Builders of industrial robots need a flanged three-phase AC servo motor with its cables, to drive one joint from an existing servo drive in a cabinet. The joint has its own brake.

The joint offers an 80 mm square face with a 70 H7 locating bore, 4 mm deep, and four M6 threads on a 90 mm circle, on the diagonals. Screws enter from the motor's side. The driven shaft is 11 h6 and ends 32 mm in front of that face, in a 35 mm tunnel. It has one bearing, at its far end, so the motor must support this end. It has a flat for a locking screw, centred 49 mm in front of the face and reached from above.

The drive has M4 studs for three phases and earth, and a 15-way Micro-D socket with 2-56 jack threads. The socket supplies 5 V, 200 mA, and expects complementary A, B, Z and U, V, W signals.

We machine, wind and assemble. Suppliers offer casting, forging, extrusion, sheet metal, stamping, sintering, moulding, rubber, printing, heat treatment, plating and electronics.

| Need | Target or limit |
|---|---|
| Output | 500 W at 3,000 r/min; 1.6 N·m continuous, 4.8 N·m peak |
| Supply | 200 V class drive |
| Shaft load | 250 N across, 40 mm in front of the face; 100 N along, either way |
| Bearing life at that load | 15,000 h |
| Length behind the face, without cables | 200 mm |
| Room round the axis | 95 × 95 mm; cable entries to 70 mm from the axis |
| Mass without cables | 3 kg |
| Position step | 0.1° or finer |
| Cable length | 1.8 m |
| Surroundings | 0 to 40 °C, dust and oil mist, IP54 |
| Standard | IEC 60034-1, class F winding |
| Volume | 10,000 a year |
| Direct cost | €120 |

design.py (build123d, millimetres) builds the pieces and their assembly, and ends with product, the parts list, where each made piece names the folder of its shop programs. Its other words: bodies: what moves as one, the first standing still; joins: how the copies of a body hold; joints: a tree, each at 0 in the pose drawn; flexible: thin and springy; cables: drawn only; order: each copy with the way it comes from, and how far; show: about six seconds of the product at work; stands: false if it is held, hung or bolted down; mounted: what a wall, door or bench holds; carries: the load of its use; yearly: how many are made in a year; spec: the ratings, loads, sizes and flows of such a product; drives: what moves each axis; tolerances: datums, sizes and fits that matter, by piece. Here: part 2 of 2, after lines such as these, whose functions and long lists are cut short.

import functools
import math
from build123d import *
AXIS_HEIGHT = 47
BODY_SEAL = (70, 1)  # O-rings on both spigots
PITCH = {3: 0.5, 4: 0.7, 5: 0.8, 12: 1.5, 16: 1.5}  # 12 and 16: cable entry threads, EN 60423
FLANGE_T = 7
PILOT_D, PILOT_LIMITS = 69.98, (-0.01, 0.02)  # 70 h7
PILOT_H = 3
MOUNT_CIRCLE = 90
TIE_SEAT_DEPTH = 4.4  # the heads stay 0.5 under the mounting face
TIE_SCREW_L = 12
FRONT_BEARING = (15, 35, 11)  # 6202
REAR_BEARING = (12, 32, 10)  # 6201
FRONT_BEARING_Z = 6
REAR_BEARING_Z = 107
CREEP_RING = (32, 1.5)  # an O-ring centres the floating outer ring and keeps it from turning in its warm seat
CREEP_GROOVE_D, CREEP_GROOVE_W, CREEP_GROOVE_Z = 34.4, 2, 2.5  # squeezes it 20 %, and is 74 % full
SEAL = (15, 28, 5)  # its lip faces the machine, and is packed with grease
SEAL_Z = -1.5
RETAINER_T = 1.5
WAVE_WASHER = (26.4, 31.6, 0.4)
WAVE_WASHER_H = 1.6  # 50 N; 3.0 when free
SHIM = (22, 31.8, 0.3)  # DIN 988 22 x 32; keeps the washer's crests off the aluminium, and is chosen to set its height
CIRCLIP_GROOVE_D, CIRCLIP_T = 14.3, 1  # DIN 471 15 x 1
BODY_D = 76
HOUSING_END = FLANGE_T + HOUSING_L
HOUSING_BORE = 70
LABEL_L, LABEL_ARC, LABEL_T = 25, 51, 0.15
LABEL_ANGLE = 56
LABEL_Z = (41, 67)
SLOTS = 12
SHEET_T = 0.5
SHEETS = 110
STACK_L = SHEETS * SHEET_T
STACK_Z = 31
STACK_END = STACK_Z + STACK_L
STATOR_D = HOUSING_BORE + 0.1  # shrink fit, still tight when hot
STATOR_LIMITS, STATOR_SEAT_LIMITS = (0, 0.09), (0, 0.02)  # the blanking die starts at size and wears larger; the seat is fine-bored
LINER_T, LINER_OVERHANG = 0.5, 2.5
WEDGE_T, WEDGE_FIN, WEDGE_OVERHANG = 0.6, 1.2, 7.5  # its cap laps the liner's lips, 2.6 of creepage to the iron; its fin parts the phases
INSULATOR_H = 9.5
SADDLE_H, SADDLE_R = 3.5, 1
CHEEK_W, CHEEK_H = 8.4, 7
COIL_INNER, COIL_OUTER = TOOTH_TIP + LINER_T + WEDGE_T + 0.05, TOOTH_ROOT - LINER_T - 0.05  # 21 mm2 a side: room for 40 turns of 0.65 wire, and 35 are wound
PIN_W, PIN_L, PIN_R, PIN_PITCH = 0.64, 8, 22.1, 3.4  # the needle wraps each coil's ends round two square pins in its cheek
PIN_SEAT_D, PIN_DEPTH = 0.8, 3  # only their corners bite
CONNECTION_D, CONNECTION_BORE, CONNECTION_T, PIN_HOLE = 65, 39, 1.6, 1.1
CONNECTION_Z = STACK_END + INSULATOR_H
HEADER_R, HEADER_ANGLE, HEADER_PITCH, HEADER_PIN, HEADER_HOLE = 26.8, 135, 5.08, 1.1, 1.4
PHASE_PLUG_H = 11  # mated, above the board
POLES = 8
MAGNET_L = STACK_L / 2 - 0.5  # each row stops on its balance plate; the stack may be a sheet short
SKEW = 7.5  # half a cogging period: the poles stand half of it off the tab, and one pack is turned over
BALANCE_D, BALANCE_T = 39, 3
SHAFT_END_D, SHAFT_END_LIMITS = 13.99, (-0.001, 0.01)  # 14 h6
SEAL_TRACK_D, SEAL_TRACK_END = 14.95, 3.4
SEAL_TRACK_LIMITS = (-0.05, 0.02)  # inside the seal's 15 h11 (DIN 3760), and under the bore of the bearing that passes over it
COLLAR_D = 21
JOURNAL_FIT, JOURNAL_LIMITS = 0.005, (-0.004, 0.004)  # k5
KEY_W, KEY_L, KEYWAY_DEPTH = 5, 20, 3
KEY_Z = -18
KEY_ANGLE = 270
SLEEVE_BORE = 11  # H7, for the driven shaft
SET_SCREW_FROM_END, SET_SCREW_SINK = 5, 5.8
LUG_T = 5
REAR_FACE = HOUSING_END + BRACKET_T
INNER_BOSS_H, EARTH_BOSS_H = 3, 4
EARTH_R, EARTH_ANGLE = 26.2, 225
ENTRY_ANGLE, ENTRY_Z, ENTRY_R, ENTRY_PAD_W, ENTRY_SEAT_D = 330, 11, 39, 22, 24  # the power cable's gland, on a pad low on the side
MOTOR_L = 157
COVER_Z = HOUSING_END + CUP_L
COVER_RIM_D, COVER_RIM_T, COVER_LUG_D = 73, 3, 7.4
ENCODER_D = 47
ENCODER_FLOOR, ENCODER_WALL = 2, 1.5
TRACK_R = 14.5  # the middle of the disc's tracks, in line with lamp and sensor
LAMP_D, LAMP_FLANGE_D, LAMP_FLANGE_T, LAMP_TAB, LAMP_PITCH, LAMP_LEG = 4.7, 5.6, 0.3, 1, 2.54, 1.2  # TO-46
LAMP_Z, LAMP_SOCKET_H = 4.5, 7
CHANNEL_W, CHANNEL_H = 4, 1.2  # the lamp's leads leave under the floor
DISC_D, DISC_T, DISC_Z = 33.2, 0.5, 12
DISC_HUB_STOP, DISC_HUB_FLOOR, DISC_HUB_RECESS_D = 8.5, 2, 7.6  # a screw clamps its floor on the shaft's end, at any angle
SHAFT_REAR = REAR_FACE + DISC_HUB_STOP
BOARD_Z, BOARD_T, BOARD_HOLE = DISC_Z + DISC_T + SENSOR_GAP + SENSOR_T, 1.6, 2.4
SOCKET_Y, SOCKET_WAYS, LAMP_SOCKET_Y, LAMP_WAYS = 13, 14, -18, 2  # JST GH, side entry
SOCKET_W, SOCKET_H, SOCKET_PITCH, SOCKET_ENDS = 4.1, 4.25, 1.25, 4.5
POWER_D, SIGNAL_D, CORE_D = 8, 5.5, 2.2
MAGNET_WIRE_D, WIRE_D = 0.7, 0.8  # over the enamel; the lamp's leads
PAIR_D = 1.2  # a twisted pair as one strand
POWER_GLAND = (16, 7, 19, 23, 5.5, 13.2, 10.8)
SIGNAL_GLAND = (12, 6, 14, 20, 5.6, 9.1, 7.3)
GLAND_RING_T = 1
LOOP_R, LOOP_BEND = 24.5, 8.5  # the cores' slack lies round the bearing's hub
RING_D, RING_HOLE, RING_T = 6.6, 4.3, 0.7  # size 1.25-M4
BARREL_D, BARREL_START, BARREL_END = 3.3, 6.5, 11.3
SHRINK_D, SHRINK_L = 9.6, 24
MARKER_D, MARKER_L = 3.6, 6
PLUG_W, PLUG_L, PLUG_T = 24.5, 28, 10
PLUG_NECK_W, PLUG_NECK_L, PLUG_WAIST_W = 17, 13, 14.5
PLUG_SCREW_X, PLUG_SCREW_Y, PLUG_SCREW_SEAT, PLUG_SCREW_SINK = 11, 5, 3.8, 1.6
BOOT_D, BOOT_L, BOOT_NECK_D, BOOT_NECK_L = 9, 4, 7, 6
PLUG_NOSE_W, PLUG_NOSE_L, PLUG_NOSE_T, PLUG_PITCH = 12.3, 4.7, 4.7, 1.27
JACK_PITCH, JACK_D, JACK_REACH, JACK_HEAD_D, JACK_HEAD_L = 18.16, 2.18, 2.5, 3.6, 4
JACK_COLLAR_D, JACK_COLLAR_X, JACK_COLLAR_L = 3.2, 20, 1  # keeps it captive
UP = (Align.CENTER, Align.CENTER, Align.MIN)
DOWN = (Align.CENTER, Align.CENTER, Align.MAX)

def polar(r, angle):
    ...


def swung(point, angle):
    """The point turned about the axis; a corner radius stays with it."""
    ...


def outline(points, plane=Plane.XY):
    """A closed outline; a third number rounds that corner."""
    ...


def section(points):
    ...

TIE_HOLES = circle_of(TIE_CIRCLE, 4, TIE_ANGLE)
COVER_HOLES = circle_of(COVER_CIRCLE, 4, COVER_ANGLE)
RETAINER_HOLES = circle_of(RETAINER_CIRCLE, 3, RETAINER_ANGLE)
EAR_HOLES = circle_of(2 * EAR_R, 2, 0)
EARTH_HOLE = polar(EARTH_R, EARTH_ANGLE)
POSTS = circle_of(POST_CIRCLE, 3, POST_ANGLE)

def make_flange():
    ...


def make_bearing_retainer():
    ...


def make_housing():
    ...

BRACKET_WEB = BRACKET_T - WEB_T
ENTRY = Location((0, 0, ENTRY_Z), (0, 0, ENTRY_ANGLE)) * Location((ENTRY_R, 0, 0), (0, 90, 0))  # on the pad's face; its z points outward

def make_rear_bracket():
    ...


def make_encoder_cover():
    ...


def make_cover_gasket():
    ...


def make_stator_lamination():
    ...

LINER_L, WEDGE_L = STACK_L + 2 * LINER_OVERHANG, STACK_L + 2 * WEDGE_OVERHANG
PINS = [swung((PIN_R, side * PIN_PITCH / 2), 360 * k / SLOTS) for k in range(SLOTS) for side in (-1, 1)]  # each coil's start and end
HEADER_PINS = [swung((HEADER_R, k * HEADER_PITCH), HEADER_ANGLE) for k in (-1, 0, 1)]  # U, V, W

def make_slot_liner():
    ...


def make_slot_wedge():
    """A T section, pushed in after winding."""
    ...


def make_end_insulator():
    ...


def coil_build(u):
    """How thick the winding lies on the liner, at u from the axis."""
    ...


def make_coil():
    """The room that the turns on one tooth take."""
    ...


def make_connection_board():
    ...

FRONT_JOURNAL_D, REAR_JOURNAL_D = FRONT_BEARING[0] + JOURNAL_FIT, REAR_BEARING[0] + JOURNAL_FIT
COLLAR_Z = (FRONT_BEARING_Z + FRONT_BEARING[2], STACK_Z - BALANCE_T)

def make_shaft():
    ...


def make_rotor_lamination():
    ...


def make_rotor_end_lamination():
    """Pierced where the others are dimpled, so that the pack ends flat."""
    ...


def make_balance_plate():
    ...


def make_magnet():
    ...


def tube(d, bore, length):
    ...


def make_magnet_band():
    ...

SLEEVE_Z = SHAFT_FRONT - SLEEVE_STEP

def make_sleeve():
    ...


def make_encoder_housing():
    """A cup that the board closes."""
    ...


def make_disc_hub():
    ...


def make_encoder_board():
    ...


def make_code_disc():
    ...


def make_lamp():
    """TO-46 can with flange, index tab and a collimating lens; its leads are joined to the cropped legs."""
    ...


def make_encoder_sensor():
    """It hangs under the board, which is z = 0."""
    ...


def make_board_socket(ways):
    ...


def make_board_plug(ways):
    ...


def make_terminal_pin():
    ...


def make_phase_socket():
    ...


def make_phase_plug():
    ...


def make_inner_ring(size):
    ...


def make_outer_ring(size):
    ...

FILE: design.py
def make_shaft_seal():
    """Its back lies on z = 0; the lip is drawn as it lies on its track."""
    r, outside, w = SEAL_TRACK_D / 2, SEAL[1] / 2, SEAL[2]
    with BuildPart() as seal:
        revolve(section([(r + 1.1, 0), (outside - 0.4, 0), (outside, 0.5), (outside, w - 0.5), (outside - 0.4, w), (outside - 1.6, w), (outside - 1.6, 1.4),
                         (r + 1.6, 1.4), (r + 1.5, 2.8), (r + 2.1, 3.3), (r + 1.7, w - 0.3), (r + 1.1, w - 0.3), (r, w - 1.4), (r + 1, 1.4)]))
    return seal.part


def make_circlip():
    inner, lug, width, gap = CIRCLIP_GROOVE_D / 2, 3.6, 2.2, 3.3
    with BuildPart() as ring:
        with BuildSketch() as flat:
            with Locations((0, 0.2 * width)):
                Circle(inner + 0.8 * width)
            with Locations((0, -0.6 * inner)):
                Rectangle(3 * gap, inner + lug, align=(Align.CENTER, Align.MAX))
            Circle(inner + lug, mode=Mode.INTERSECT)
            Circle(inner, mode=Mode.SUBTRACT)
            Rectangle(gap, 2 * inner, align=(Align.CENTER, Align.MAX), mode=Mode.SUBTRACT)
            fillet(flat.vertices(), 0.3)
            with Locations((-gap, -8.4), (gap, -8.4)):
                Circle(1.7 / 2, mode=Mode.SUBTRACT)
        extrude(amount=CIRCLIP_T)
    return ring.part


def make_wave_washer():
    bore, outside, t = WAVE_WASHER
    wave = (WAVE_WASHER_H - t) / 2
    rims = [Edge.make_spline([(*polar(d / 2, a), wave + wave * math.cos(math.radians(3 * a))) for a in range(0, 360, 10)], periodic=True) for d in (bore, outside)]
    with BuildPart() as washer:
        extrude(Face.make_surface_from_curves(*rims), amount=t, dir=(0, 0, 1))
    return washer.part


def make_key():
    with BuildPart() as key:
        with BuildSketch():
            SlotOverall(KEY_L, KEY_W)
        extrude(amount=KEY_W)
        chamfer(key.faces().sort_by(Axis.Z)[0].edges() + key.faces().sort_by(Axis.Z)[-1].edges(), 0.3)
    return key.part


PAN_HEADS = {2: (3.5, 1.3), 2.2: (4.2, 1.8), 3: (5.6, 2.4), 4: (8, 3.1)}  # ISO 7045: across, high
WASHERS = {3: (7, 0.5), 4: (9, 0.8)}  # ISO 7089


def make_pan_screw(d, length, washer=None):
    """Cross-recessed pan head; a captive washer lies between head and work."""
    across, high = PAN_HEADS[d]
    seat = washer[1] if washer else 0
    with BuildPart() as recess:
        with BuildSketch():
            Rectangle(0.58 * across, 0.13 * across)
            Rectangle(0.13 * across, 0.58 * across)
        extrude(amount=-high)
        Cone(0.08 * across, 0.3 * across, 0.75 * high, align=DOWN, mode=Mode.INTERSECT)
    with BuildPart() as screw:
        revolve(section([(0, seat - length), (0.38 * d, seat - length), (d / 2, seat - length + 0.12 * d), (d / 2, seat), (across / 2, seat),
                         (across / 2, seat + high, 0.55 * high), (0, seat + high)]))
        if washer:
            Cylinder(washer[0] / 2, seat, align=UP)
        with Locations((0, 0, seat + high)):
            add(recess.part, mode=Mode.SUBTRACT)
    return screw.part


def make_set_screw(d, length):
    with BuildPart() as screw:
        revolve(section([(0, -length), (0.38 * d, -length), (d / 2, 0.12 * d - length), (d / 2, 0), (0, 0)]))
        with BuildSketch():
            RegularPolygon(d / 4, 6, major_radius=False)
        extrude(amount=-0.39 * length, mode=Mode.SUBTRACT)
    return screw.part


def hexagon(spanner, z, height):
    with BuildPart() as part:
        with Locations((0, 0, z)):
            Cylinder(0.578 * spanner, height, align=UP)
        chamfer(part.faces().sort_by(Axis.Z)[-1].edges(), 0.05 * spanner)
        with BuildSketch(Plane.XY.offset(z)):
            RegularPolygon(spanner / 2, 6, major_radius=False)
        extrude(amount=height, mode=Mode.INTERSECT)
    return part.part


def make_gland_body(size):
    """The wall's face is z = 0, and the entry thread points to -z."""
    d, thread_l, spanner, height, collar, seal, bore = size
    flats = hexagon(spanner, GLAND_RING_T, collar - GLAND_RING_T)
    with BuildPart() as body:
        revolve(section([(bore / 2, -thread_l), (d / 2 - 0.7, -thread_l), (d / 2, 0.7 - thread_l), (d / 2, 0.66 * height),
                         (seal / 2, 0.66 * height), (seal / 2, collar), (bore / 2, collar)]))
        add(flats)
        Hole(bore / 2)
    return body.part


def make_gland_ring(size):
    d, _, spanner, *_ = size
    return tube(spanner, d, GLAND_RING_T)


def make_gland_seal(size, cable_d):
    """Drawn as the nut closes it on the jacket."""
    _, _, _, height, collar, seal, bore = size
    with BuildPart() as insert:
        revolve(section([(cable_d / 2, collar), (seal / 2, collar), (seal / 2, 0.7 * height), (bore / 2, 0.93 * height), (cable_d / 2, 0.93 * height)]))
    return insert.part


def make_gland_nut(size):
    d, _, spanner, height, collar, seal, bore = size
    low = collar + 1
    flats = hexagon(spanner, low, 0.64 * height - low)
    with BuildPart() as nut:
        revolve(section([(0, low), (0.48 * spanner, low), (0.48 * spanner, height, 0.18 * spanner), (0, height)]))
        add(flats)
        revolve(section([(0, low), (d / 2, low), (d / 2, 0.67 * height), (seal / 2, 0.7 * height), (bore / 2, 0.93 * height), (bore / 2, height), (0, height)]),
                mode=Mode.SUBTRACT)  # thread, then the cone that squeezes the seal
    return nut.part


def make_o_ring(size):
    bore, cord = size
    with BuildPart() as ring:
        Torus((bore + cord) / 2, cord / 2)
    return ring.part


def make_label():
    r = BODY_D / 2
    with BuildPart() as label:
        revolve(section([(r, 0), (r + LABEL_T, 0), (r + LABEL_T, LABEL_L), (r, LABEL_L)]), revolution_arc=LABEL_ARC)
    return label.part


def make_ring_terminal():
    with BuildPart() as terminal:
        with BuildSketch():
            Circle(RING_D / 2)
            Rectangle(BARREL_START + 0.5, BARREL_D - 0.6, align=(Align.MIN, Align.CENTER))
            Circle(RING_HOLE / 2, mode=Mode.SUBTRACT)
        extrude(amount=RING_T)
        with BuildSketch(Plane.YZ.offset(BARREL_START)):
            with Locations((0, BARREL_D / 2)):
                Circle(BARREL_D / 2)
                Circle(CORE_D / 2, mode=Mode.SUBTRACT)
        extrude(amount=BARREL_END - BARREL_START)
    return terminal.part


def make_plug_shell():
    """One half of the plug's shell; the cable enters at x = 0."""
    neck, waist, wide, t = PLUG_NECK_W / 2, PLUG_WAIST_W / 2, PLUG_W / 2, PLUG_T / 2
    side = [(0, neck, 0.6), (PLUG_NECK_L / 2 - 0.5, neck), (PLUG_NECK_L / 2 + 0.5, waist), (PLUG_NECK_L, waist), (PLUG_NECK_L, wide, 0.6), (PLUG_L, wide, 0.6)]
    with BuildPart() as shell:
        extrude(outline([(x, -y, *r) for x, y, *r in side] + side[::-1]), t)
        extrude(outline([(-wide, 0), (wide, 0), (wide, t - 2), (waist, t), (-waist, t), (-wide, t - 2)], Plane.YZ), PLUG_L, mode=Mode.INTERSECT)
        with Locations((1, 0, t)):
            Box(0.5, PLUG_W, 0.6, mode=Mode.SUBTRACT)  # grip groove
        with BuildSketch(Plane.XY.offset(t)):  # the shell screws' seats, open to the sides
            with Locations(*[(PLUG_SCREW_X, side * (PLUG_SCREW_Y + PLUG_SCREW_SEAT / 2)) for side in (-1, 1)]):
                SlotCenterToCenter(PLUG_SCREW_SEAT, PLUG_SCREW_SEAT, rotation=90)
        extrude(amount=-PLUG_SCREW_SINK, mode=Mode.SUBTRACT)
        with Locations(*[(PLUG_SCREW_X, side * PLUG_SCREW_Y) for side in (-1, 1)]):
            Hole(2 / 2)
        for d, length in ((SIGNAL_D, PLUG_L - 8), (BOOT_NECK_D, BOOT_NECK_L)):
            with BuildSketch(Plane.YZ):
                Circle(d / 2)
            extrude(amount=length, mode=Mode.SUBTRACT)
        for d, x, length in ((JACK_D, PLUG_NECK_L, PLUG_L), (JACK_COLLAR_D, JACK_COLLAR_X, JACK_COLLAR_L)):
            with BuildSketch(Plane.YZ.offset(x)):
                with GridLocations(JACK_PITCH, 0, 2, 1):
                    Circle(d / 2)
            extrude(amount=length, mode=Mode.SUBTRACT)
        with Locations((PLUG_L, 0, 0)):
            Box(2 * 8, PLUG_NOSE_W, PLUG_NOSE_T, mode=Mode.SUBTRACT)
    return shell.part


def make_plug_insert():
    """D-shaped nose with two rows of contact holes."""
    w, t, tip = PLUG_NOSE_W / 2, PLUG_NOSE_T / 2, PLUG_L + PLUG_NOSE_L
    with BuildPart() as insert:
        extrude(outline([(-w + 0.8, -t, 1), (w - 0.8, -t, 1), (w, t, 1), (-w, t, 1)], Plane.YZ.offset(PLUG_L - 8)), 8 + PLUG_NOSE_L)
        chamfer(insert.faces().sort_by(Axis.X)[-1].edges(), 0.3)
        with BuildSketch(Plane.YZ.offset(tip)):
            for count, row in ((8, 0.55), (7, -0.55)):
                with Locations((0, row)):
                    with GridLocations(PLUG_PITCH, 0, count, 1):
                        Circle(0.9 / 2)
        extrude(amount=-3, mode=Mode.SUBTRACT)
    return insert.part


def make_jack_screw():
    """Its z runs with the plug's x, from the shoulder that its head bears on."""
    r, head, collar, low, tip = JACK_D / 2, JACK_HEAD_D / 2, JACK_COLLAR_D / 2, JACK_COLLAR_X - PLUG_NECK_L, PLUG_L - PLUG_NECK_L + JACK_REACH
    with BuildPart() as screw:
        revolve(section([(0, -JACK_HEAD_L), (head, -JACK_HEAD_L, 0.5), (head, 0), (r, 0), (r, low), (collar, low), (collar, low + JACK_COLLAR_L),
                         (r, low + JACK_COLLAR_L), (r, tip - 0.3), (r - 0.3, tip), (0, tip)]))
        with Locations((0, 0, -JACK_HEAD_L)):
            Box(0.6, JACK_HEAD_D, 1, align=UP, mode=Mode.SUBTRACT)
    return screw.part


def make_plug_boot():
    """Its z runs with the plug's x."""
    bore, r, neck = SIGNAL_D / 2, BOOT_D / 2, BOOT_NECK_D / 2
    with BuildPart() as boot:
        revolve(section([(bore, -BOOT_L), (r - 0.5, -BOOT_L, 0.6), (r, 0), (neck, 0), (neck, BOOT_NECK_L), (bore, BOOT_NECK_L)]))
    return boot.part


# ---------------------------------------------------------------- Places

MOTOR = Plane((0, 0, AXIS_HEIGHT), x_dir=(-1, 0, 0), z_dir=(0, 1, 0))
BACK, FORTH, ABOVE, BELOW = (0, 1, 0), (0, -1, 0), (0, 0, 1), (0, 0, -1)
FLIP = Rot(0, 180, 0)
RADIAL = Rot(0, 90, 0)  # after at(z, angle): the piece's z points outward


def at(z, angle=0, xy=(0, 0)):
    return MOTOR.location * Location((*xy, z), (0, 0, angle))


def spot(x, y, z):
    return tuple(MOTOR.from_local_coords((x, y, z)))


def way(x, y, z):
    return tuple((Vector(spot(x, y, z)) - MOTOR.origin).normalized())


def magnet_angle(row, k):
    return SKEW * (row - 0.5) + 360 * k / POLES


def frame(origin, along, normal):
    x = Vector(along).normalized()
    return Plane(origin, x_dir=x, z_dir=Vector(normal) - x * x.dot(Vector(normal)))


PLUG = frame((43.5, 32, 81.5), (51, -43, -74), (6, -85, 53))
BREAKOUT = Plane((-80, 107, SHRINK_D / 2), z_dir=(82, -57, 0))  # where the cores leave the jacket
# Ring terminals of U, V, W and earth
TERMINALS = [frame((-132, 141, 0.3), (88, -47, 8), (0, 0, 1)), frame((-121, 127, 2.6), (95, 5, 15), (0, -8, 6)),
             frame((-99, 148, 0.4), (-60, -80, 10), (0, 0, 1)), frame((-129, 146, 3.2), (85, -45, 25), (0, -8, 5))]
EARTH_TERMINAL = Plane(at(HOUSING_END + BRACKET_WEB - EARTH_BOSS_H, EARTH_ANGLE - 75, EARTH_HOLE) * FLIP)
POWER_ENTRY, SIGNAL_ENTRY = Plane(at(HOUSING_END) * ENTRY), Plane(at(MOTOR_L))
HEADER = at(CONNECTION_Z + CONNECTION_T, HEADER_ANGLE) * Pos(HEADER_R, 0)
BOARD_TOP = REAR_FACE + BOARD_Z + BOARD_T
PACK_MIDDLE = STACK_Z + STACK_L / 2
PACKS = [at(PACK_MIDDLE) * FLIP, at(PACK_MIDDLE)]  # back to back, their tabs in the one groove
SEMS_4, SEMS_3, TOOTHED_4 = WASHERS[4], WASHERS[3], (8, 0.5)

POWER_TURNS = [
    (-71, 115, 7), (-83, 143, 5), (-91, 168, 19), (-92, 178, 31), (-87, 185, 46), (-74, 188, 66), (-55, 188, 84), (-29, 187, 103),
    (3, 184, 106), (31, 177, 93), (50, 169, 68), (59, 159, 41), (53, 149, 19), (31, 142, 6), (-3, 141, 5), (-36, 141, 5),
    (-63, 140, 16), (-76, 142, 39), (-68, 148, 68), (-49, 158, 91), (-23, 166, 104), (8, 167, 107), (37, 159, 99), (59, 144, 84),
    (74, 124, 66), (79, 100, 47), (68, 77, 30), (45, 64, 19), (19, 58, 8), (-13, 57, 4), (-43, 66, 10), (-56, 82, 37),
    (-56, 95, 65), (-44, 112, 88), (-17, 124, 96), (14, 127, 93), (43, 124, 82), (64, 114, 61), (71, 97, 36), (56, 80, 15),
    (28, 69, 6), (-1, 65, 4), (-36, 72, 7), (-55, 85, 21), (-66, 103, 43), (-64, 123, 66), (-49, 138, 88), (-23, 148, 101),
    (8, 151, 100), (34, 146, 86), (53, 134, 65), (57, 122, 36), (42, 108, 13), (16, 93, 7), (-25, 92, 5), (-44, 92, 15),
    (-55, 97, 40), (-50, 108, 69), (-26, 110, 88), (4, 107, 94), (33, 106, 83), (52, 101, 59), (51, 90, 31), (31, 79, 8),
    (-4, 74, 4), (-32, 79, 5),
]
SIGNAL_TURNS = [
    (6, 196, 44), (21, 206, 38), (39, 202, 29), (49, 182, 21), (43, 159, 17), (27, 143, 13), (2, 133, 8), (-28, 132, 8),
    (-50, 136, 20), (-59, 143, 40), (-53, 150, 62), (-32, 156, 80), (-4, 157, 85), (24, 154, 77), (42, 147, 56), (43, 138, 30),
    (25, 130, 10), (-3, 127, 3), (-33, 127, 7), (-55, 128, 23), (-62, 132, 50), (-51, 138, 76), (-28, 142, 93), (1, 142, 97),
    (27, 139, 87), (45, 134, 66), (51, 129, 38), (34, 125, 15), (6, 122, 4), (-24, 121, 5), (-49, 121, 22), (-58, 121, 48),
    (-45, 121, 76), (-19, 118, 90), (10, 115, 92), (36, 114, 81), (53, 110, 57), (51, 99, 32), (33, 87, 13), (7, 82, 4),
    (-25, 84, 6), (-44, 88, 24), (-48, 92, 52), (-37, 92, 78), (-11, 89, 91), (17, 84, 92), (44, 79, 81), (58, 71, 58),
    (52, 61, 32), (31, 53, 14), (4, 49, 4), (-26, 52, 6), (-44, 63, 25), (-47, 74, 51), (-40, 83, 78), (-19, 89, 95),
    (10, 91, 96), (35, 91, 81), (49, 88, 56), (50, 79, 29), (41, 64, 9), (17, 46, 3), (-7, 41, 4), (-37, 45, 10),
    (-53, 51, 33), (-53, 52, 62), (-34, 49, 85), (-7, 46, 96), (22, 42, 96),
]


def cable(d, finish, *stations):
    return {"d": d, "finish": finish, "through": [["frame", list(point), list(Vector(heading).normalized())] for point, heading in stations]}


def flowing(first, points, last):
    """Stations through the points, each heading from its forerunner to its follower."""
    chain = [Vector(p) for p in (first[0], *points, last[0])]
    return [first, *[(b, (c - b).normalized() + (b - a).normalized()) for a, b, c in zip(chain, chain[1:], chain[2:])], last]


def barrel_mouth(terminal, depth=0):
    return terminal.from_local_coords((BARREL_END - depth, 0, BARREL_D / 2))


def on_arc(r, angle, sense, z):
    return spot(*polar(r, angle), z), way(*polar(sense, angle + 90), 0)


def out_of(entry, height):
    return entry.from_local_coords((0, 0, height)), entry.z_dir


def laid(run, lay, angle, twist=0.0):
    """The stations of a strand that lies at lay from the run's middle, beginning at that angle round it."""
    up, stations = BACK, []
    for k, (point, heading) in enumerate(run):
        here = frame(point, heading, up)
        up = here.z_dir
        stations.append((here.from_local_coords((0, *polar(lay, angle + twist * k))), heading))
    return stations


def coil_ends():
    """Start and end of each coil, to their pins."""
    r, wires = COIL_INNER + 2, []
    for k in range(SLOTS):
        for y in (-PIN_PITCH / 2, PIN_PITCH / 2):
            a, b = [Vector(spot(*swung((u, y), 360 * k / SLOTS), STACK_END + z)) for u, z in ((r, SADDLE_H + coil_build(r)), (PIN_R, INSULATOR_H - 1))]
            wires.append(cable(MAGNET_WIRE_D, "copper", (a, b - a), (b, b - a)))
    return wires


CORE_COLOURS = ["red plastic", "white plastic", "black plastic", "green plastic"]
CORE_LAY, CORE_ANGLES, CORE_TWIST = 1.6, (0, 270, 90, 180), -1.5  # from the jacket's middle to a core's; where each begins; degrees a station
POWER_RUN = [out_of(POWER_ENTRY, -POWER_GLAND[1]),
             *flowing(out_of(POWER_ENTRY, POWER_GLAND[3]), POWER_TURNS, (BREAKOUT.from_local_coords((0, 0, SHRINK_L)), -BREAKOUT.z_dir)),
             (BREAKOUT.origin, -BREAKOUT.z_dir)]
SIGNAL_RUN = [out_of(SIGNAL_ENTRY, -SIGNAL_GLAND[1]),
              *flowing(out_of(SIGNAL_ENTRY, SIGNAL_GLAND[3]), SIGNAL_TURNS, (PLUG.from_local_coords((-BOOT_L, 0, 0)), PLUG.x_dir)),
              (PLUG.from_local_coords((PLUG_L - 8, 0, 0)), PLUG.x_dir)]
# Each core's marker: its middle and its heading, toward the terminal
MARKERS = [((-111, 131, 2.5), (-85, 52, 0)), ((-99, 118.5, 2.5), (-85, 50, 15)), ((-98, 122, 6.5), (-85, 52, 0)), ((-103, 130, 8), (-88, 47, -5))]


def power_cores():
    """U, V and W from their plug, and earth from its screw, round the hub and through the jacket to the ring terminals."""
    level, top = HOUSING_END + ENTRY_Z, CONNECTION_Z + CONNECTION_T + PHASE_PLUG_H
    lead = math.degrees(math.asin(LOOP_BEND / (LOOP_R + LOOP_BEND)))
    loop = [on_arc(LOOP_R, ENTRY_ANGLE + a, -1, level + rise) for a, rise in ((80, 3), (45, 0.5), (lead, 0))]
    starts = [[(spot(*xy, top), BACK), on_arc(LOOP_R + 4 - 2.7 * k, HEADER_ANGLE + 11 * (k - 1) - 21, -1, top + 8)] for k, xy in enumerate(HEADER_PINS)]
    cores = [[*start, *laid(loop + POWER_RUN, CORE_LAY, angle, CORE_TWIST)] for start, angle in zip(starts, CORE_ANGLES)]
    back = [on_arc(LOOP_R, ENTRY_ANGLE - lead, 1, level)]
    cores.append([(barrel_mouth(EARTH_TERMINAL), EARTH_TERMINAL.x_dir), *laid(back + POWER_RUN, CORE_LAY, CORE_ANGLES[3] + 2 * CORE_TWIST, CORE_TWIST)])
    return [cable(CORE_D, colour, *core, marker, *[(barrel_mouth(terminal, depth), -terminal.x_dir) for depth in (0, BARREL_END - BARREL_START - 1)])
            for colour, core, marker, terminal in zip(CORE_COLOURS, cores, MARKERS, TERMINALS)]


# The pairs' slack under the cover: x, y, height above the board, and heading
PAIR_LOOP = [((0, -5, 3.6), (0, -1, 0)), ((9, -14, 5), (1, 0, 0.1)), ((17, -7, 6.5), (0, 1, 0.1)), ((8, 0, 7.5), (-1, 0, 0))]


def encoder_wires():
    level, mouth = BOARD_TOP + SOCKET_H / 2, SOCKET_W + 0.1
    loop = [(spot(x, y, BOARD_TOP + h), way(*heading)) for (x, y, h), heading in PAIR_LOOP] + SIGNAL_RUN[:1]
    lay = [(PAIR_D + 0.1, a) for a in (180, 240, 120)] + [(0, 0)] + [(PAIR_D + 0.1, a) for a in (60, 300, 0)]
    pairs = [cable(PAIR_D, "grey plastic", (spot((2 * k - 6) * SOCKET_PITCH, SOCKET_Y - mouth, level), BELOW), *laid(loop, *place)) for k, place in enumerate(lay)]
    low, bend, rim = REAR_FACE + CHANNEL_H / 2, LAMP_Z - LAMP_LEG - CHANNEL_H / 2, ENCODER_D / 2
    lamp = [cable(WIRE_D, colour, (spot(x, -TRACK_R, low + bend), FORTH), (spot(x, -TRACK_R - bend, low), BELOW), (spot(x, -rim, low), BELOW),
                  (spot(x, -rim - 3, low + 3), BACK), (spot(x / 2, -rim - 3, level - 4), BACK), (spot(x / 2, LAMP_SOCKET_Y - mouth, level), ABOVE))
            for colour, x in (("black plastic", -LAMP_PITCH / 2), ("red plastic", LAMP_PITCH / 2))]
    return pairs + lamp


if __name__ == "__main__":
    stator_sheet, rotor_sheet, liner, coil, magnet = make_stator_lamination(), make_rotor_lamination(), make_slot_liner(), make_coil(), make_magnet()
    insulator, wedge, pin, end_sheet = make_end_insulator(), make_slot_wedge(), make_terminal_pin(), make_rotor_end_lamination()
    balance_plate, label, body_seal = make_balance_plate(), make_label(), make_o_ring(BODY_SEAL)
    tie_screw, m3_screw = make_pan_screw(4, TIE_SCREW_L, SEMS_4), make_pan_screw(3, 8)
    bracket_screw, ear_screw, board_screw = make_pan_screw(4, TIE_SCREW_L), make_pan_screw(3, 8, SEMS_3), make_pan_screw(2.2, 6.5)
    terminal, marker = make_ring_terminal(), tube(MARKER_D, CORE_D, MARKER_L)
    shell, shell_screw, jack_screw = make_plug_shell(), make_pan_screw(2, 6), make_jack_screw()
    assembly = Compound(children=[
        at(0) * make_flange(),  # Flange-1
        at(FLANGE_T) * make_housing(),  # Housing-1
        at(HOUSING_END) * make_rear_bracket(),  # Rear bracket-1
        at(COVER_Z) * make_encoder_cover(),  # Encoder cover-1
        at(COVER_Z) * make_cover_gasket(),  # Cover gasket-1
        *[at(z) * body_seal for z in (FLANGE_T + BODY_SEAL[1] / 2, HOUSING_END - BODY_SEAL[1] / 2)],  # Body seal
        *[at(TIE_SEAT_DEPTH, 30, xy) * FLIP * tie_screw for xy in TIE_HOLES],  # Flange screw
        *[at(HOUSING_END + LUG_T, 0, xy) * bracket_screw for xy in TIE_HOLES],  # Bracket screw
        *[at(COVER_Z + COVER_RIM_T, 0, xy) * m3_screw for xy in COVER_HOLES],  # Cover screw
        *[at(z, LABEL_ANGLE) * label for z in LABEL_Z],  # Label
        at(FRONT_BEARING_Z) * make_outer_ring(FRONT_BEARING),  # Front bearing outer ring-1
        at(FRONT_BEARING_Z) * make_inner_ring(FRONT_BEARING),  # Front bearing inner ring-1
        at(COLLAR_Z[0]) * make_bearing_retainer(),  # Bearing retainer-1
        *[at(COLLAR_Z[0] + RETAINER_T, 0, xy) * m3_screw for xy in RETAINER_HOLES],  # Retainer screw
        at(FRONT_BEARING_Z - CIRCLIP_T) * make_circlip(),  # Circlip-1
        at(SEAL_Z + SEAL[2]) * FLIP * make_shaft_seal(),  # Shaft seal-1
        at(REAR_BEARING_Z) * make_outer_ring(REAR_BEARING),  # Rear bearing outer ring-1
        at(REAR_BEARING_Z) * make_inner_ring(REAR_BEARING),  # Rear bearing inner ring-1
        at(REAR_BEARING_Z + CREEP_GROOVE_Z + CREEP_GROOVE_W / 2) * make_o_ring(CREEP_RING),  # Bearing O-ring-1
        at(REAR_BEARING_Z + REAR_BEARING[2]) * make_wave_washer(),  # Wave washer-1
        at(REAR_BEARING_Z + REAR_BEARING[2] + WAVE_WASHER_H) * tube(SHIM[1], SHIM[0], SHIM[2]),  # Bearing shim-1
        *[at(STACK_Z + k * SHEET_T) * stator_sheet for k in range(SHEETS)],  # Stator lamination
        *[at(STACK_Z - LINER_OVERHANG, 360 * k / SLOTS) * liner for k in range(SLOTS)],  # Slot liner
        *[at(STACK_Z - WEDGE_OVERHANG, 360 * k / SLOTS) * wedge for k in range(SLOTS)],  # Slot wedge
        at(STACK_Z) * FLIP * insulator,  # End insulator-1
        at(STACK_END) * insulator,  # End insulator-2
        *[at(STACK_Z + STACK_L / 2, 360 * k / SLOTS) * coil for k in range(SLOTS)],  # Coil
        *[at(STACK_END + CHEEK_H - PIN_DEPTH, 0, xy) * pin for xy in PINS],  # Terminal pin
        at(CONNECTION_Z) * make_connection_board(),  # Connection board-1
        HEADER * make_phase_socket(),  # Phase socket-1
        HEADER * make_phase_plug(),  # Phase plug-1
        at(0) * make_shaft(),  # Shaft-1
        at(STACK_Z) * FLIP * balance_plate,  # Balance plate-1
        at(STACK_END + BALANCE_T) * FLIP * balance_plate,  # Balance plate-2
        *[pack * Pos(0, 0, k * SHEET_T) * rotor_sheet for pack in PACKS for k in range(SHEETS // 2 - 1)],  # Rotor lamination
        *[pack * Pos(0, 0, STACK_L / 2 - SHEET_T) * end_sheet for pack in PACKS],  # Rotor end lamination
        *[at(STACK_Z + row * (STACK_L - MAGNET_L), magnet_angle(row, k)) * magnet for row in (0, 1) for k in range(POLES)],  # Magnet
        at(STACK_Z) * make_magnet_band(),  # Magnet band-1
        at(KEY_Z, KEY_ANGLE) * RADIAL * Pos(0, 0, SHAFT_END_D / 2 - KEYWAY_DEPTH) * make_key(),  # Key-1
        at(SLEEVE_Z) * make_sleeve(),  # Sleeve-1
        at(SLEEVE_Z + SET_SCREW_FROM_END, 90) * RADIAL * Pos(0, 0, SLEEVE_BORE / 2 + 8) * make_set_screw(5, 8),  # Output set screw-1
        at(KEY_Z, KEY_ANGLE) * RADIAL * Pos(0, 0, SHAFT_END_D / 2 - KEYWAY_DEPTH + KEY_W + 5) * make_set_screw(4, 5),  # Key set screw-1
        at(REAR_FACE) * make_encoder_housing(),  # Encoder housing-1
        *[at(REAR_FACE + ENCODER_FLOOR, 0, xy) * ear_screw for xy in EAR_HOLES],  # Encoder screw
        at(REAR_FACE + LAMP_Z, 0, (0, -TRACK_R)) * make_lamp(),  # Encoder lamp-1
        at(REAR_FACE) * make_disc_hub(),  # Disc hub-1
        at(SHAFT_REAR + DISC_HUB_FLOOR) * ear_screw,  # Hub screw-1
        at(REAR_FACE + DISC_Z) * make_code_disc(),  # Code disc-1
        at(REAR_FACE + BOARD_Z) * make_encoder_board(),  # Encoder board-1
        at(REAR_FACE + BOARD_Z, 0, (0, -TRACK_R)) * make_encoder_sensor(),  # Encoder sensor-1

        *[at(BOARD_TOP, 0, xy) * board_screw for xy in POSTS],  # Board screw
        at(BOARD_TOP, 0, (0, SOCKET_Y)) * make_board_socket(SOCKET_WAYS),  # Board socket-1
        at(BOARD_TOP, 0, (0, SOCKET_Y)) * make_board_plug(SOCKET_WAYS),  # Board plug-1
        at(BOARD_TOP, 0, (0, LAMP_SOCKET_Y)) * make_board_socket(LAMP_WAYS),  # Lamp socket-1
        at(BOARD_TOP, 0, (0, LAMP_SOCKET_Y)) * make_board_plug(LAMP_WAYS),  # Lamp plug-1
        EARTH_TERMINAL.location * terminal,  # Earth terminal-1
        EARTH_TERMINAL.offset(RING_T).location * make_pan_screw(4, 8, TOOTHED_4),  # Earth screw-1
        POWER_ENTRY.location * make_gland_body(POWER_GLAND),  # Power gland body-1
        POWER_ENTRY.location * make_gland_ring(POWER_GLAND),  # Power gland ring-1
        POWER_ENTRY.location * make_gland_seal(POWER_GLAND, POWER_D),  # Power gland seal-1
        POWER_ENTRY.location * make_gland_nut(POWER_GLAND),  # Power gland nut-1
        SIGNAL_ENTRY.location * make_gland_body(SIGNAL_GLAND),  # Signal gland body-1
        SIGNAL_ENTRY.location * make_gland_ring(SIGNAL_GLAND),  # Signal gland ring-1
        SIGNAL_ENTRY.location * make_gland_seal(SIGNAL_GLAND, SIGNAL_D),  # Signal gland seal-1
        SIGNAL_ENTRY.location * make_gland_nut(SIGNAL_GLAND),  # Signal gland nut-1
        BREAKOUT.location * tube(SHRINK_D, POWER_D, SHRINK_L),  # Shrink sleeve-1
        *[Plane(middle, z_dir=heading).offset(-MARKER_L / 2).location * marker for middle, heading in MARKERS],  # Core marker
        *[plane.location * terminal for plane in TERMINALS],  # Ring terminal
        *[PLUG.location * Rot(turn, 0, 0) * shell for turn in (0, 180)],  # Plug shell
        PLUG.location * make_plug_insert(),  # Plug insert-1
        PLUG.location * RADIAL * make_plug_boot(),  # Plug boot-1
        *[PLUG.location * Pos(PLUG_SCREW_X, side * PLUG_SCREW_Y, PLUG_T / 2 - PLUG_SCREW_SINK) * shell_screw for side in (-1, 1)],  # Plug shell screw
        *[PLUG.location * Pos(PLUG_NECK_L, side * JACK_PITCH / 2, 0) * RADIAL * jack_screw for side in (-1, 1)],  # Plug jack screw
    ])


# ---------------------------------------------------------------- Product

def copies(name, count):
    return [f"{name}-{k}" for k in range(1, count + 1)]


def made(name, material, finish, **more):
    return {"folder": name.lower().replace(" ", "_"), "material": material, "finish": finish, **more}


def sems(name, d, length, washer, finish):
    return {"bought": name, "material": "steel", "finish": finish,
            "threads": [{"male": True, "d": d, "pitch": PITCH[d], "from": [0, 0, 0], "to": [0, 0, washer[1] - length]}]}


def gland(label, name, size, material, finish, grams):
    """The four pieces of one cable gland; grams of body, ring, seal and nut."""
    d, thread_l, *_ = size
    hard, soft = {"bought": name, "material": material, "finish": finish}, {"bought": name, "material": "rubber", "finish": "black rubber"}
    thread = {"threads": [{"male": True, "d": d, "pitch": PITCH[d], "from": [0, 0, GLAND_RING_T], "to": [0, 0, -thread_l]}]}
    return {f"{label} gland {part}": {**kind, "grams": g} for part, kind, g in zip(GLAND_PARTS, ({**hard, **thread}, soft, soft, hard), grams)}


def gland_steps(label, entry):
    return [put(f"{label} gland {part}-1", entry.z_dir, 25) for part in ("ring", "body", "seal", "nut")]


def put(names, heading, travel):
    return {"put": [names] if isinstance(names, str) else names, "from": list(heading), "travel": travel}


def in_place(names, how):
    return {"put": [names] if isinstance(names, str) else names, "in_place": how}


STATOR_SHEETS, DIMPLED = copies("Stator lamination", SHEETS), copies("Rotor lamination", SHEETS - 2)
FRONT_PACK, REAR_PACK = [*DIMPLED[:SHEETS // 2 - 1], "Rotor end lamination-1"], [*DIMPLED[SHEETS // 2 - 1:], "Rotor end lamination-2"]
ROTOR_SHEETS = FRONT_PACK + REAR_PACK
LINERS, WEDGES, COILS = copies("Slot liner", SLOTS), copies("Slot wedge", SLOTS), copies("Coil", SLOTS)
TERMINAL_PINS, MAGNETS = copies("Terminal pin", 2 * SLOTS), copies("Magnet", 2 * POLES)
GLAND_PARTS = ("body", "ring", "seal", "nut")
PLUG_NAME = "Micro-D cable plug, 15 ways, 30 V 1 A, metal shell with jack screws"
PAINT = "#1f2c31 paint"

product = {
    "name": "AC servo motor 500 W with encoder and cables",
    "yearly": 10000,
    "pieces": {
        "Flange": made("Flange", "aluminium A380", "aluminium"),
        "Housing": made("Housing", "aluminium 6063-T6", PAINT),
        "Rear bracket": made("Rear bracket", "aluminium A380", PAINT),
        "Encoder cover": made("Encoder cover", "aluminium A380", PAINT),
        "Cover gasket": made("Cover gasket", "rubber NBR", "black rubber"),
        "Bearing retainer": made("Bearing retainer", "steel DC01", "zinc steel"),
        "Stator lamination": made("Stator lamination", "electrical steel M400-50A", "steel"),
        "Slot liner": made("Slot liner", "PPS", "white plastic"),
        "Slot wedge": made("Slot wedge", "PPS", "#e8e0c8 plastic"),
        "Connection board": made("Connection board", "FR4", "green plastic"),
        "End insulator": made("End insulator", "PBT-GF30 V0", "#d8d0b8 plastic"),
        "Shaft": made("Shaft", "steel C45", "bright steel"),
        "Rotor lamination": made("Rotor lamination", "electrical steel M400-50A", "steel"),
        "Rotor end lamination": made("Rotor end lamination", "electrical steel M400-50A", "steel"),
        "Balance plate": made("Balance plate", "aluminium 5052-H32", "aluminium"),
        "Sleeve": made("Sleeve", "steel C45", "bright steel"),
        "Encoder housing": made("Encoder housing", "PBT-GF30 V0", "black plastic"),
        "Disc hub": made("Disc hub", "brass C360", "brass"),
        "Encoder board": made("Encoder board", "FR4", "green plastic"),
        "Coil": {"bought": "enamelled copper wire 0.65 mm, class F, 35 turns", "material": "copper", "finish": "copper", "grams": 15},
        "Magnet": {"bought": "sintered neodymium magnet N38SH, crowned, 12.8 x 3 x 27", "material": "neodymium", "finish": "nickel", "grams": 6.1},
        "Magnet band": {"bought": "epoxy glass banding tape, three layers of 0.1", "material": "glass fibre", "finish": "#b8a860 plastic", "grams": 4},
        "Front bearing outer ring": {"bought": "BEARING 6202"},
        "Front bearing inner ring": {"bought": "BEARING 6202"},
        "Rear bearing outer ring": {"bought": "BEARING 6201"},
        "Rear bearing inner ring": {"bought": "BEARING 6201"},
        "Wave washer": {"bought": "wave spring washer for bearing 6201, 31.6 x 26.4 x 0.4, 50 N", "material": "spring steel", "finish": "bright steel", "grams": 0.744, "flexible": True},
        "Bearing shim": {"bought": "shim DIN 988 22 x 32 x 0.3", "material": "steel", "finish": "bright steel", "grams": 1},
        "Body seal": {"bought": "ORING 70x1", "material": "rubber NBR"},
        "Bearing O-ring": {"bought": "ORING 32x1.5", "material": "rubber FKM"},
        "Circlip": {"bought": "shaft circlip DIN 471 15 x 1, groove 14.3 x 1.1", "material": "spring steel", "finish": "blackened spring steel", "grams": 0.718},
        "Shaft seal": {"bought": "rotary shaft seal 15 x 28 x 5, type A, nbr", "material": "rubber", "finish": "black rubber", "grams": 4.5},
        "Key": {"bought": "parallel key DIN6885 A 5 x 5 x 20, steel C45", "material": "steel C45", "finish": "bright steel", "grams": 3.71},
        "Flange screw": sems("pan head screw M4x12, cross recess, with captive washer", 4, TIE_SCREW_L, SEMS_4, "blackened steel"),
        "Encoder screw": sems("pan head screw M3x8, cross recess, with captive washer", 3, 8, SEMS_3, "zinc steel"),
        "Hub screw": sems("pan head screw M3x8, cross recess, with captive washer and thread lock coating DIN 267-27", 3, 8, SEMS_3, "zinc steel"),
        "Earth screw": sems("earth screw M4x8, cross recess, with captive toothed washer", 4, 8, TOOTHED_4, "zinc steel"),
        "Bracket screw": {"bought": "ISO7045 M4x12", "finish": "blackened steel"},
        "Cover screw": {"bought": "ISO7045 M3x8", "finish": "blackened steel"},
        "Retainer screw": {"bought": "ISO7045 M3x8"},
        "Board screw": {"bought": "TAPPING 2.2x6.5"},
        "Output set screw": {"bought": "ISO4026 M5x8", "finish": "blackened steel"},
        "Key set screw": {"bought": "ISO4026 M4x5", "finish": "blackened steel"},
        "Code disc": {"bought": "chrome-on-glass code disc 33.2 x 11.2 x 0.5 for a phased-array sensor, 1000 lines, index and U V W tracks for 8 poles",
                      "material": "glass", "finish": "clear", "grams": 1},
        "Encoder sensor": {"bought": "phased-array optical encoder sensor for the code disc, 1000 lines, index and U V W, 5 V, 5 x 5 x 0.9", "material": "FR4", "finish": "black plastic", "grams": 0.04},
        "Encoder lamp": {"bought": "point-source infrared LED 850 nm, 1.5 V 30 mA, TO-46 with collimating lens, on leads", "material": "steel", "finish": "nickel", "grams": 0.4},
        "Board socket": {"bought": "JST GH header SM14B-GHS-TB, 14 ways, 50 V 1 A", "material": "PA6", "finish": "#e8e0c8 plastic", "grams": 0.5},
        "Board plug": {"bought": "JST GH plug GHR-14V-S, 14 ways, 50 V 1 A", "material": "PBT", "finish": "white plastic", "grams": 0.4},
        "Lamp socket": {"bought": "JST GH header SM02B-GHS-TB, 2 ways, 50 V 1 A", "material": "PA6", "finish": "#e8e0c8 plastic", "grams": 0.1},
        "Lamp plug": {"bought": "JST GH plug GHR-02V-S, 2 ways, 50 V 1 A", "material": "PBT", "finish": "white plastic", "grams": 0.1},
        "Terminal pin": {"bought": "square coil terminal pin 0.64 x 8, tinned", "material": "copper, tinned", "finish": "tin", "grams": 0.03},
        "Phase socket": {"bought": "keyed latching board header, 3 ways, pitch 5.08, 320 V 12 A, 125 C", "material": "PA6", "finish": "#e8e0c8 plastic", "grams": 1},
        "Phase plug": {"bought": "keyed latching crimp plug, 3 ways, pitch 5.08, 320 V 12 A, 125 C", "material": "PA6", "finish": "white plastic", "grams": 1.2},
        "Ring terminal": {"bought": "bare crimp ring terminal 1.25-M4, 19 A", "material": "copper, tinned", "finish": "tin", "grams": 0.38},
        "Earth terminal": {"bought": "bare crimp ring terminal 1.25-M4, 19 A", "material": "copper, tinned", "finish": "tin", "grams": 0.38},
        **gland("Power", "nylon gland M16 x 1.5 with clamping cage and sealing ring, for 8 mm, anchorage to EN 62444, 100 C", POWER_GLAND, "pa6", "black plastic", (3.3, 0.1, 0.9, 2.1)),
        **gland("Signal", "brass EMC gland M12 x 1.5 with clamping cage and sealing ring, for 5.5 mm, anchorage to EN 62444, 100 C", SIGNAL_GLAND, "brass", "nickel", (8.7, 0.1, 0.4, 5.7)),
        "Shrink sleeve": {"bought": "heat-shrink tube 12/6, 24 long", "material": "polyolefin", "finish": "black rubber", "grams": 0.6},
        "Core marker": {"bought": "wire marker sleeve for 0.75 mm2", "material": "PVC", "finish": "#a07860 plastic", "grams": 0.05},
        "Label": {"bought": "self-adhesive polyester rating label 34 x 25", "material": "PET", "finish": "#d8dce8 plastic", "grams": 0.15},
        "Plug shell": {"bought": PLUG_NAME, "material": "zinc", "finish": "#b0aaa0 paint", "grams": 9},
        "Plug insert": {"bought": PLUG_NAME, "material": "steel", "finish": "nickel", "grams": 3},
        "Plug boot": {"bought": PLUG_NAME, "material": "rubber", "finish": "black rubber", "grams": 0.3},
        "Plug shell screw": {"bought": PLUG_NAME, "material": "steel", "finish": "nickel", "grams": 0.25},
        "Plug jack screw": {"bought": PLUG_NAME, "material": "steel", "finish": "nickel", "grams": 0.5},
    },
    "bodies": {
        "frame": ["Flange-1"],
        "rotor": ["Shaft-1", *ROTOR_SHEETS, *MAGNETS, "Magnet band-1", *copies("Balance plate", 2), "Front bearing inner ring-1", "Rear bearing inner ring-1",
                  "Circlip-1", "Key-1", "Sleeve-1", "Output set screw-1", "Key set screw-1", "Disc hub-1", "Hub screw-1", "Code disc-1"],
    },
    "joins": [
        *[[a, b, "weld"] for a, b in zip(STATOR_SHEETS, STATOR_SHEETS[1:])],  # three laser seams along the notches
        *[[sheet, "Housing-1", "press"] for sheet in STATOR_SHEETS],  # shrunk in, with the housing at 170 C
        *[[liner, STATOR_SHEETS[SHEETS // 2], "glue"] for liner in LINERS],
        *[[coil, liner, "glue"] for coil, liner in zip(COILS, LINERS)],
        *[[wedge, liner, "glue"] for wedge, liner in zip(WEDGES, LINERS)],
        ["End insulator-1", STATOR_SHEETS[0], "glue"], ["End insulator-2", STATOR_SHEETS[-1], "glue"],
        *[[pin, "End insulator-2", "press"] for pin in TERMINAL_PINS], *[[pin, "Connection board-1", "solder"] for pin in TERMINAL_PINS],
        ["Phase socket-1", "Connection board-1", "solder"],
        *[[a, b, "press"] for pack in (FRONT_PACK, REAR_PACK) for a, b in zip(pack, pack[1:])],  # four dimples each
        *[[part, "Shaft-1", "press"] for part in (*ROTOR_SHEETS, *copies("Balance plate", 2), "Front bearing inner ring-1", "Rear bearing inner ring-1")],
        *[[magnet, f"Balance plate-{1 + k // POLES}", "glue"] for k, magnet in enumerate(MAGNETS)],
        *[["Magnet band-1", magnet, "tie"] for magnet in MAGNETS],  # wound under tension, then cured
        ["Shaft seal-1", "Flange-1", "press"], ["Circlip-1", "Shaft-1", "snap"],
        ["Code disc-1", "Disc hub-1", "glue"], ["Encoder lamp-1", "Encoder housing-1", "glue"],
        ["Encoder sensor-1", "Encoder board-1", "solder"], ["Board socket-1", "Encoder board-1", "solder"], ["Lamp socket-1", "Encoder board-1", "solder"],
        *[[f"{name} plug-1", f"{name} socket-1", "press"] for name in ("Board", "Lamp", "Phase")],  # contacts grip and latches lock
        *[[label, "Housing-1", "glue"] for label in copies("Label", 2)],
    ],
    "joints": [{"name": "output", "type": "hinge", "on": "frame", "moves": "rotor", "at": list(spot(0, 0, 0)), "axis": list(FORTH)}],
    # 140 turns a phase, 1.05 ohm cold: with hot magnets 0.48 N m an ampere, 0.45 at the peak, and 130 V between lines at peak torque and 3000 r/min.
    # At rated load about 70 W leave by housing and flange, and the winding runs 75 K over its surroundings on a 250 x 250 x 6 plate.
    "drives": [{"joint": "output", "by": ["Coil-1", "Magnet-1"], "rated": 1.6, "peak": 4.8, "speed": 3000 * 6, "brake": False}],
    # Power: three phases from the external 200 V servo drive, 3.4 A rated and 10.6 A peak, by 4 x 0.75 mm2 from the ring terminals to the phase plug;
    #   the connection board links four coils in series a phase, in star. The fourth core goes to the earth screw in the rear bracket.
    # Encoder: 5 V, 0.2 A from the drive by the plug and seven pairs (supply, A, B, Z, U, V, W) to the board's socket; the board feeds its lamp.
    #   The cable's braid is clamped in the brass gland and in the plug's shell.
    # No brake. Fuses, overload protection and the stop circuit are the drive's: it cuts the three phases.
    "cables": [cable(POWER_D, "#26282a rubber", *POWER_RUN), cable(SIGNAL_D, "#343436 rubber", *SIGNAL_RUN), *power_cores(), *coil_ends(), *encoder_wires()],
    # Set screws, retainer screws and the encoder's screws go in with thread lock.
    # Bracket and cover come as tested harnesses: the cable passes its gland with loose crimp contacts, which then snap into their plug.
    #   Each is plugged in while it is held off the motor on the slack of its cores. The power cores are laid round the bracket's guard once it is over the bearing.
    # Commutation: direct current from U to V holds the rotor, the hub is turned until the disc's index lies over the lamp, and its screw is tightened.
    #   With the board on, the housing is trimmed in its slots against the back EMF.
    "order": [
        {"group": "connection", "steps": [{"put": ["Connection board-1"]}, put("Phase socket-1", BACK, 5)]},
        {"group": "stator", "steps": [
            {"put": STATOR_SHEETS[:1]}, *[put(sheet, BACK, 5) for sheet in STATOR_SHEETS[1:]],
            put(LINERS, BACK, LINER_L + 5), put("End insulator-1", FORTH, 10), put("End insulator-2", BACK, 10), put(TERMINAL_PINS, BACK, 10),
            in_place(COILS, "wound"), put(WEDGES, BACK, WEDGE_L + 5), put("@connection", BACK, 10)]},
        *[{"group": name, "steps": [{"put": pack[-1:]}, *[put(sheet, heading, 5) for sheet in pack[-2::-1]]]}  # stacked by the press, in the die
          for name, pack, heading in (("front pack", FRONT_PACK, BACK), ("rear pack", REAR_PACK, FORTH))],
        {"group": "rotor", "steps": [
            {"put": ["Shaft-1"]}, *[put(part, BACK, 105) for part in ("Balance plate-1", "@front pack", "@rear pack", "Balance plate-2")],
            *[put(magnet, way(*polar(1, magnet_angle(*divmod(k, POLES))), 0), 10) for k, magnet in enumerate(MAGNETS)],
            in_place("Magnet band-1", "wound"), put(["Rear bearing inner ring-1", "Rear bearing outer ring-1"], BACK, 30)]},
        {"group": "front end", "steps": [
            {"put": ["Flange-1"]}, put(["Front bearing outer ring-1", "Front bearing inner ring-1"], BACK, 15), put("Bearing retainer-1", BACK, 5),
            put(copies("Retainer screw", 3), BACK, 12), put("Body seal-1", BACK, 20), put("@rotor", BACK, 55), put("Circlip-1", FORTH, 40),
            put("Shaft seal-1", FORTH, 40)]},  # over a fitting sleeve that covers the keyway
        {"group": "rear end", "steps": [
            {"put": ["Rear bracket-1"]}, *gland_steps("Power", POWER_ENTRY), put("Earth terminal-1", FORTH, 30), put("Earth screw-1", FORTH, 35),
            put("Bearing shim-1", FORTH, 30), put("Wave washer-1", FORTH, 30), put("Bearing O-ring-1", FORTH, 20), put("Body seal-2", FORTH, 10)]},
        {"group": "cover", "steps": [{"put": ["Encoder cover-1"]}, *gland_steps("Signal", SIGNAL_ENTRY)]},
        {"group": "encoder body", "steps": [{"put": ["Encoder housing-1"]}, put("Encoder lamp-1", FORTH, 12)]},
        {"group": "disc", "steps": [{"put": ["Disc hub-1"]}, put("Code disc-1", BACK, 5)]},
        {"group": "board", "steps": [{"put": ["Encoder board-1"]}, put("Encoder sensor-1", FORTH, 5), put(["Board socket-1", "Lamp socket-1"], BACK, 5)]},
        {"group": "plug", "steps": [
            {"put": ["Plug shell-2"]}, put(["Plug insert-1", "Plug boot-1", *copies("Plug jack screw", 2)], PLUG.z_dir, 10),
            put("Plug shell-1", PLUG.z_dir, 6), put(copies("Plug shell screw", 2), PLUG.z_dir, 10)]},
        {"put": ["Housing-1"]}, put("@stator", BACK, 80),
        put("@front end", FORTH, 130), put(copies("Flange screw", 4), FORTH, 20),
        put("Phase plug-1", BACK, 25), put("@rear end", BACK, 40), put(copies("Bracket screw", 4), BACK, 35),
        put("@encoder body", BACK, 15), put(copies("Encoder screw", 2), BACK, 25), put("@disc", BACK, 15), put("Hub screw-1", BACK, 15),
        put("@board", BACK, 10), put(copies("Board screw", 3), BACK, 12), put(["Board plug-1", "Lamp plug-1"], BELOW, 4),
        put("Cover gasket-1", BACK, 25), put("@cover", BACK, 40), put(copies("Cover screw", 4), BACK, 45),
        put("Key-1", BELOW, 8), put("Sleeve-1", FORTH, 30), put("Key set screw-1", BELOW, 10), put("Output set screw-1", ABOVE, 12),
        put(copies("Label", 2), ABOVE, 10), put("Shrink sleeve-1", -BREAKOUT.z_dir, 30), put(copies("Core marker", 4), ABOVE, 10),
        *[put(name, -plane.x_dir, 6) for name, plane in zip(copies("Ring terminal", 4), TERMINALS)], put("@plug", PLUG.z_dir, 30),
    ],
    "show": [{"move": {"output": 90}, "seconds": 1}, {"move": {"output": -90}, "seconds": 1}, {"move": {"output": 1080}, "seconds": 3, "steady": True},
             {"move": {"output": 720}, "seconds": 1}],
    "stands": False,  # it is bolted on by its flange
    "mounted": ["Flange-1"],
    "carries": [{"on": ["Sleeve-1"], "newtons": 250}],
    "tolerances": {
        "Stator lamination": {"features": [{"at": [STATOR_D / 2, 0, SHEET_T / 2], "size": list(STATOR_LIMITS)}]},
        "Housing": {"features": [{"at": [HOUSING_BORE / 2, 0, PACK_MIDDLE - FLANGE_T], "size": list(STATOR_SEAT_LIMITS)}]},
        "Flange": {"features": [{"at": [PILOT_D / 2, 0, -PILOT_H / 2], "size": list(PILOT_LIMITS)}]},
        "Shaft": {"datums": [[COLLAR_D / 2 - 1, 0, COLLAR_Z[0]], [FRONT_JOURNAL_D / 2, 0, FRONT_BEARING_Z + FRONT_BEARING[2] / 2]],
                  "features": [{"at": [SHAFT_END_D / 2, 0, KEY_Z], "size": list(SHAFT_END_LIMITS)},
                               {"at": [SEAL_TRACK_D / 2, 0, 0], "size": list(SEAL_TRACK_LIMITS), "ra": 0.4},
                               {"at": [FRONT_JOURNAL_D / 2, 0, FRONT_BEARING_Z + FRONT_BEARING[2] / 2], "size": list(JOURNAL_LIMITS)},
                               {"at": [REAR_JOURNAL_D / 2, 0, REAR_BEARING_Z + REAR_BEARING[2] / 2], "size": list(JOURNAL_LIMITS)}]},
    },
    "spec": {
        "grams": 2700,
        "volts": 200, "watts": 500,
        "mates": [["Flange-1", f"PCD {MOUNT_CIRCLE}"]],
        "loads": [{"joint": "output", "newton_metres": 4.8}, {"on": "Sleeve-1", "newtons": 100, "way": list(BACK), "at": list(spot(0, 0, SLEEVE_Z))}],
    },
}
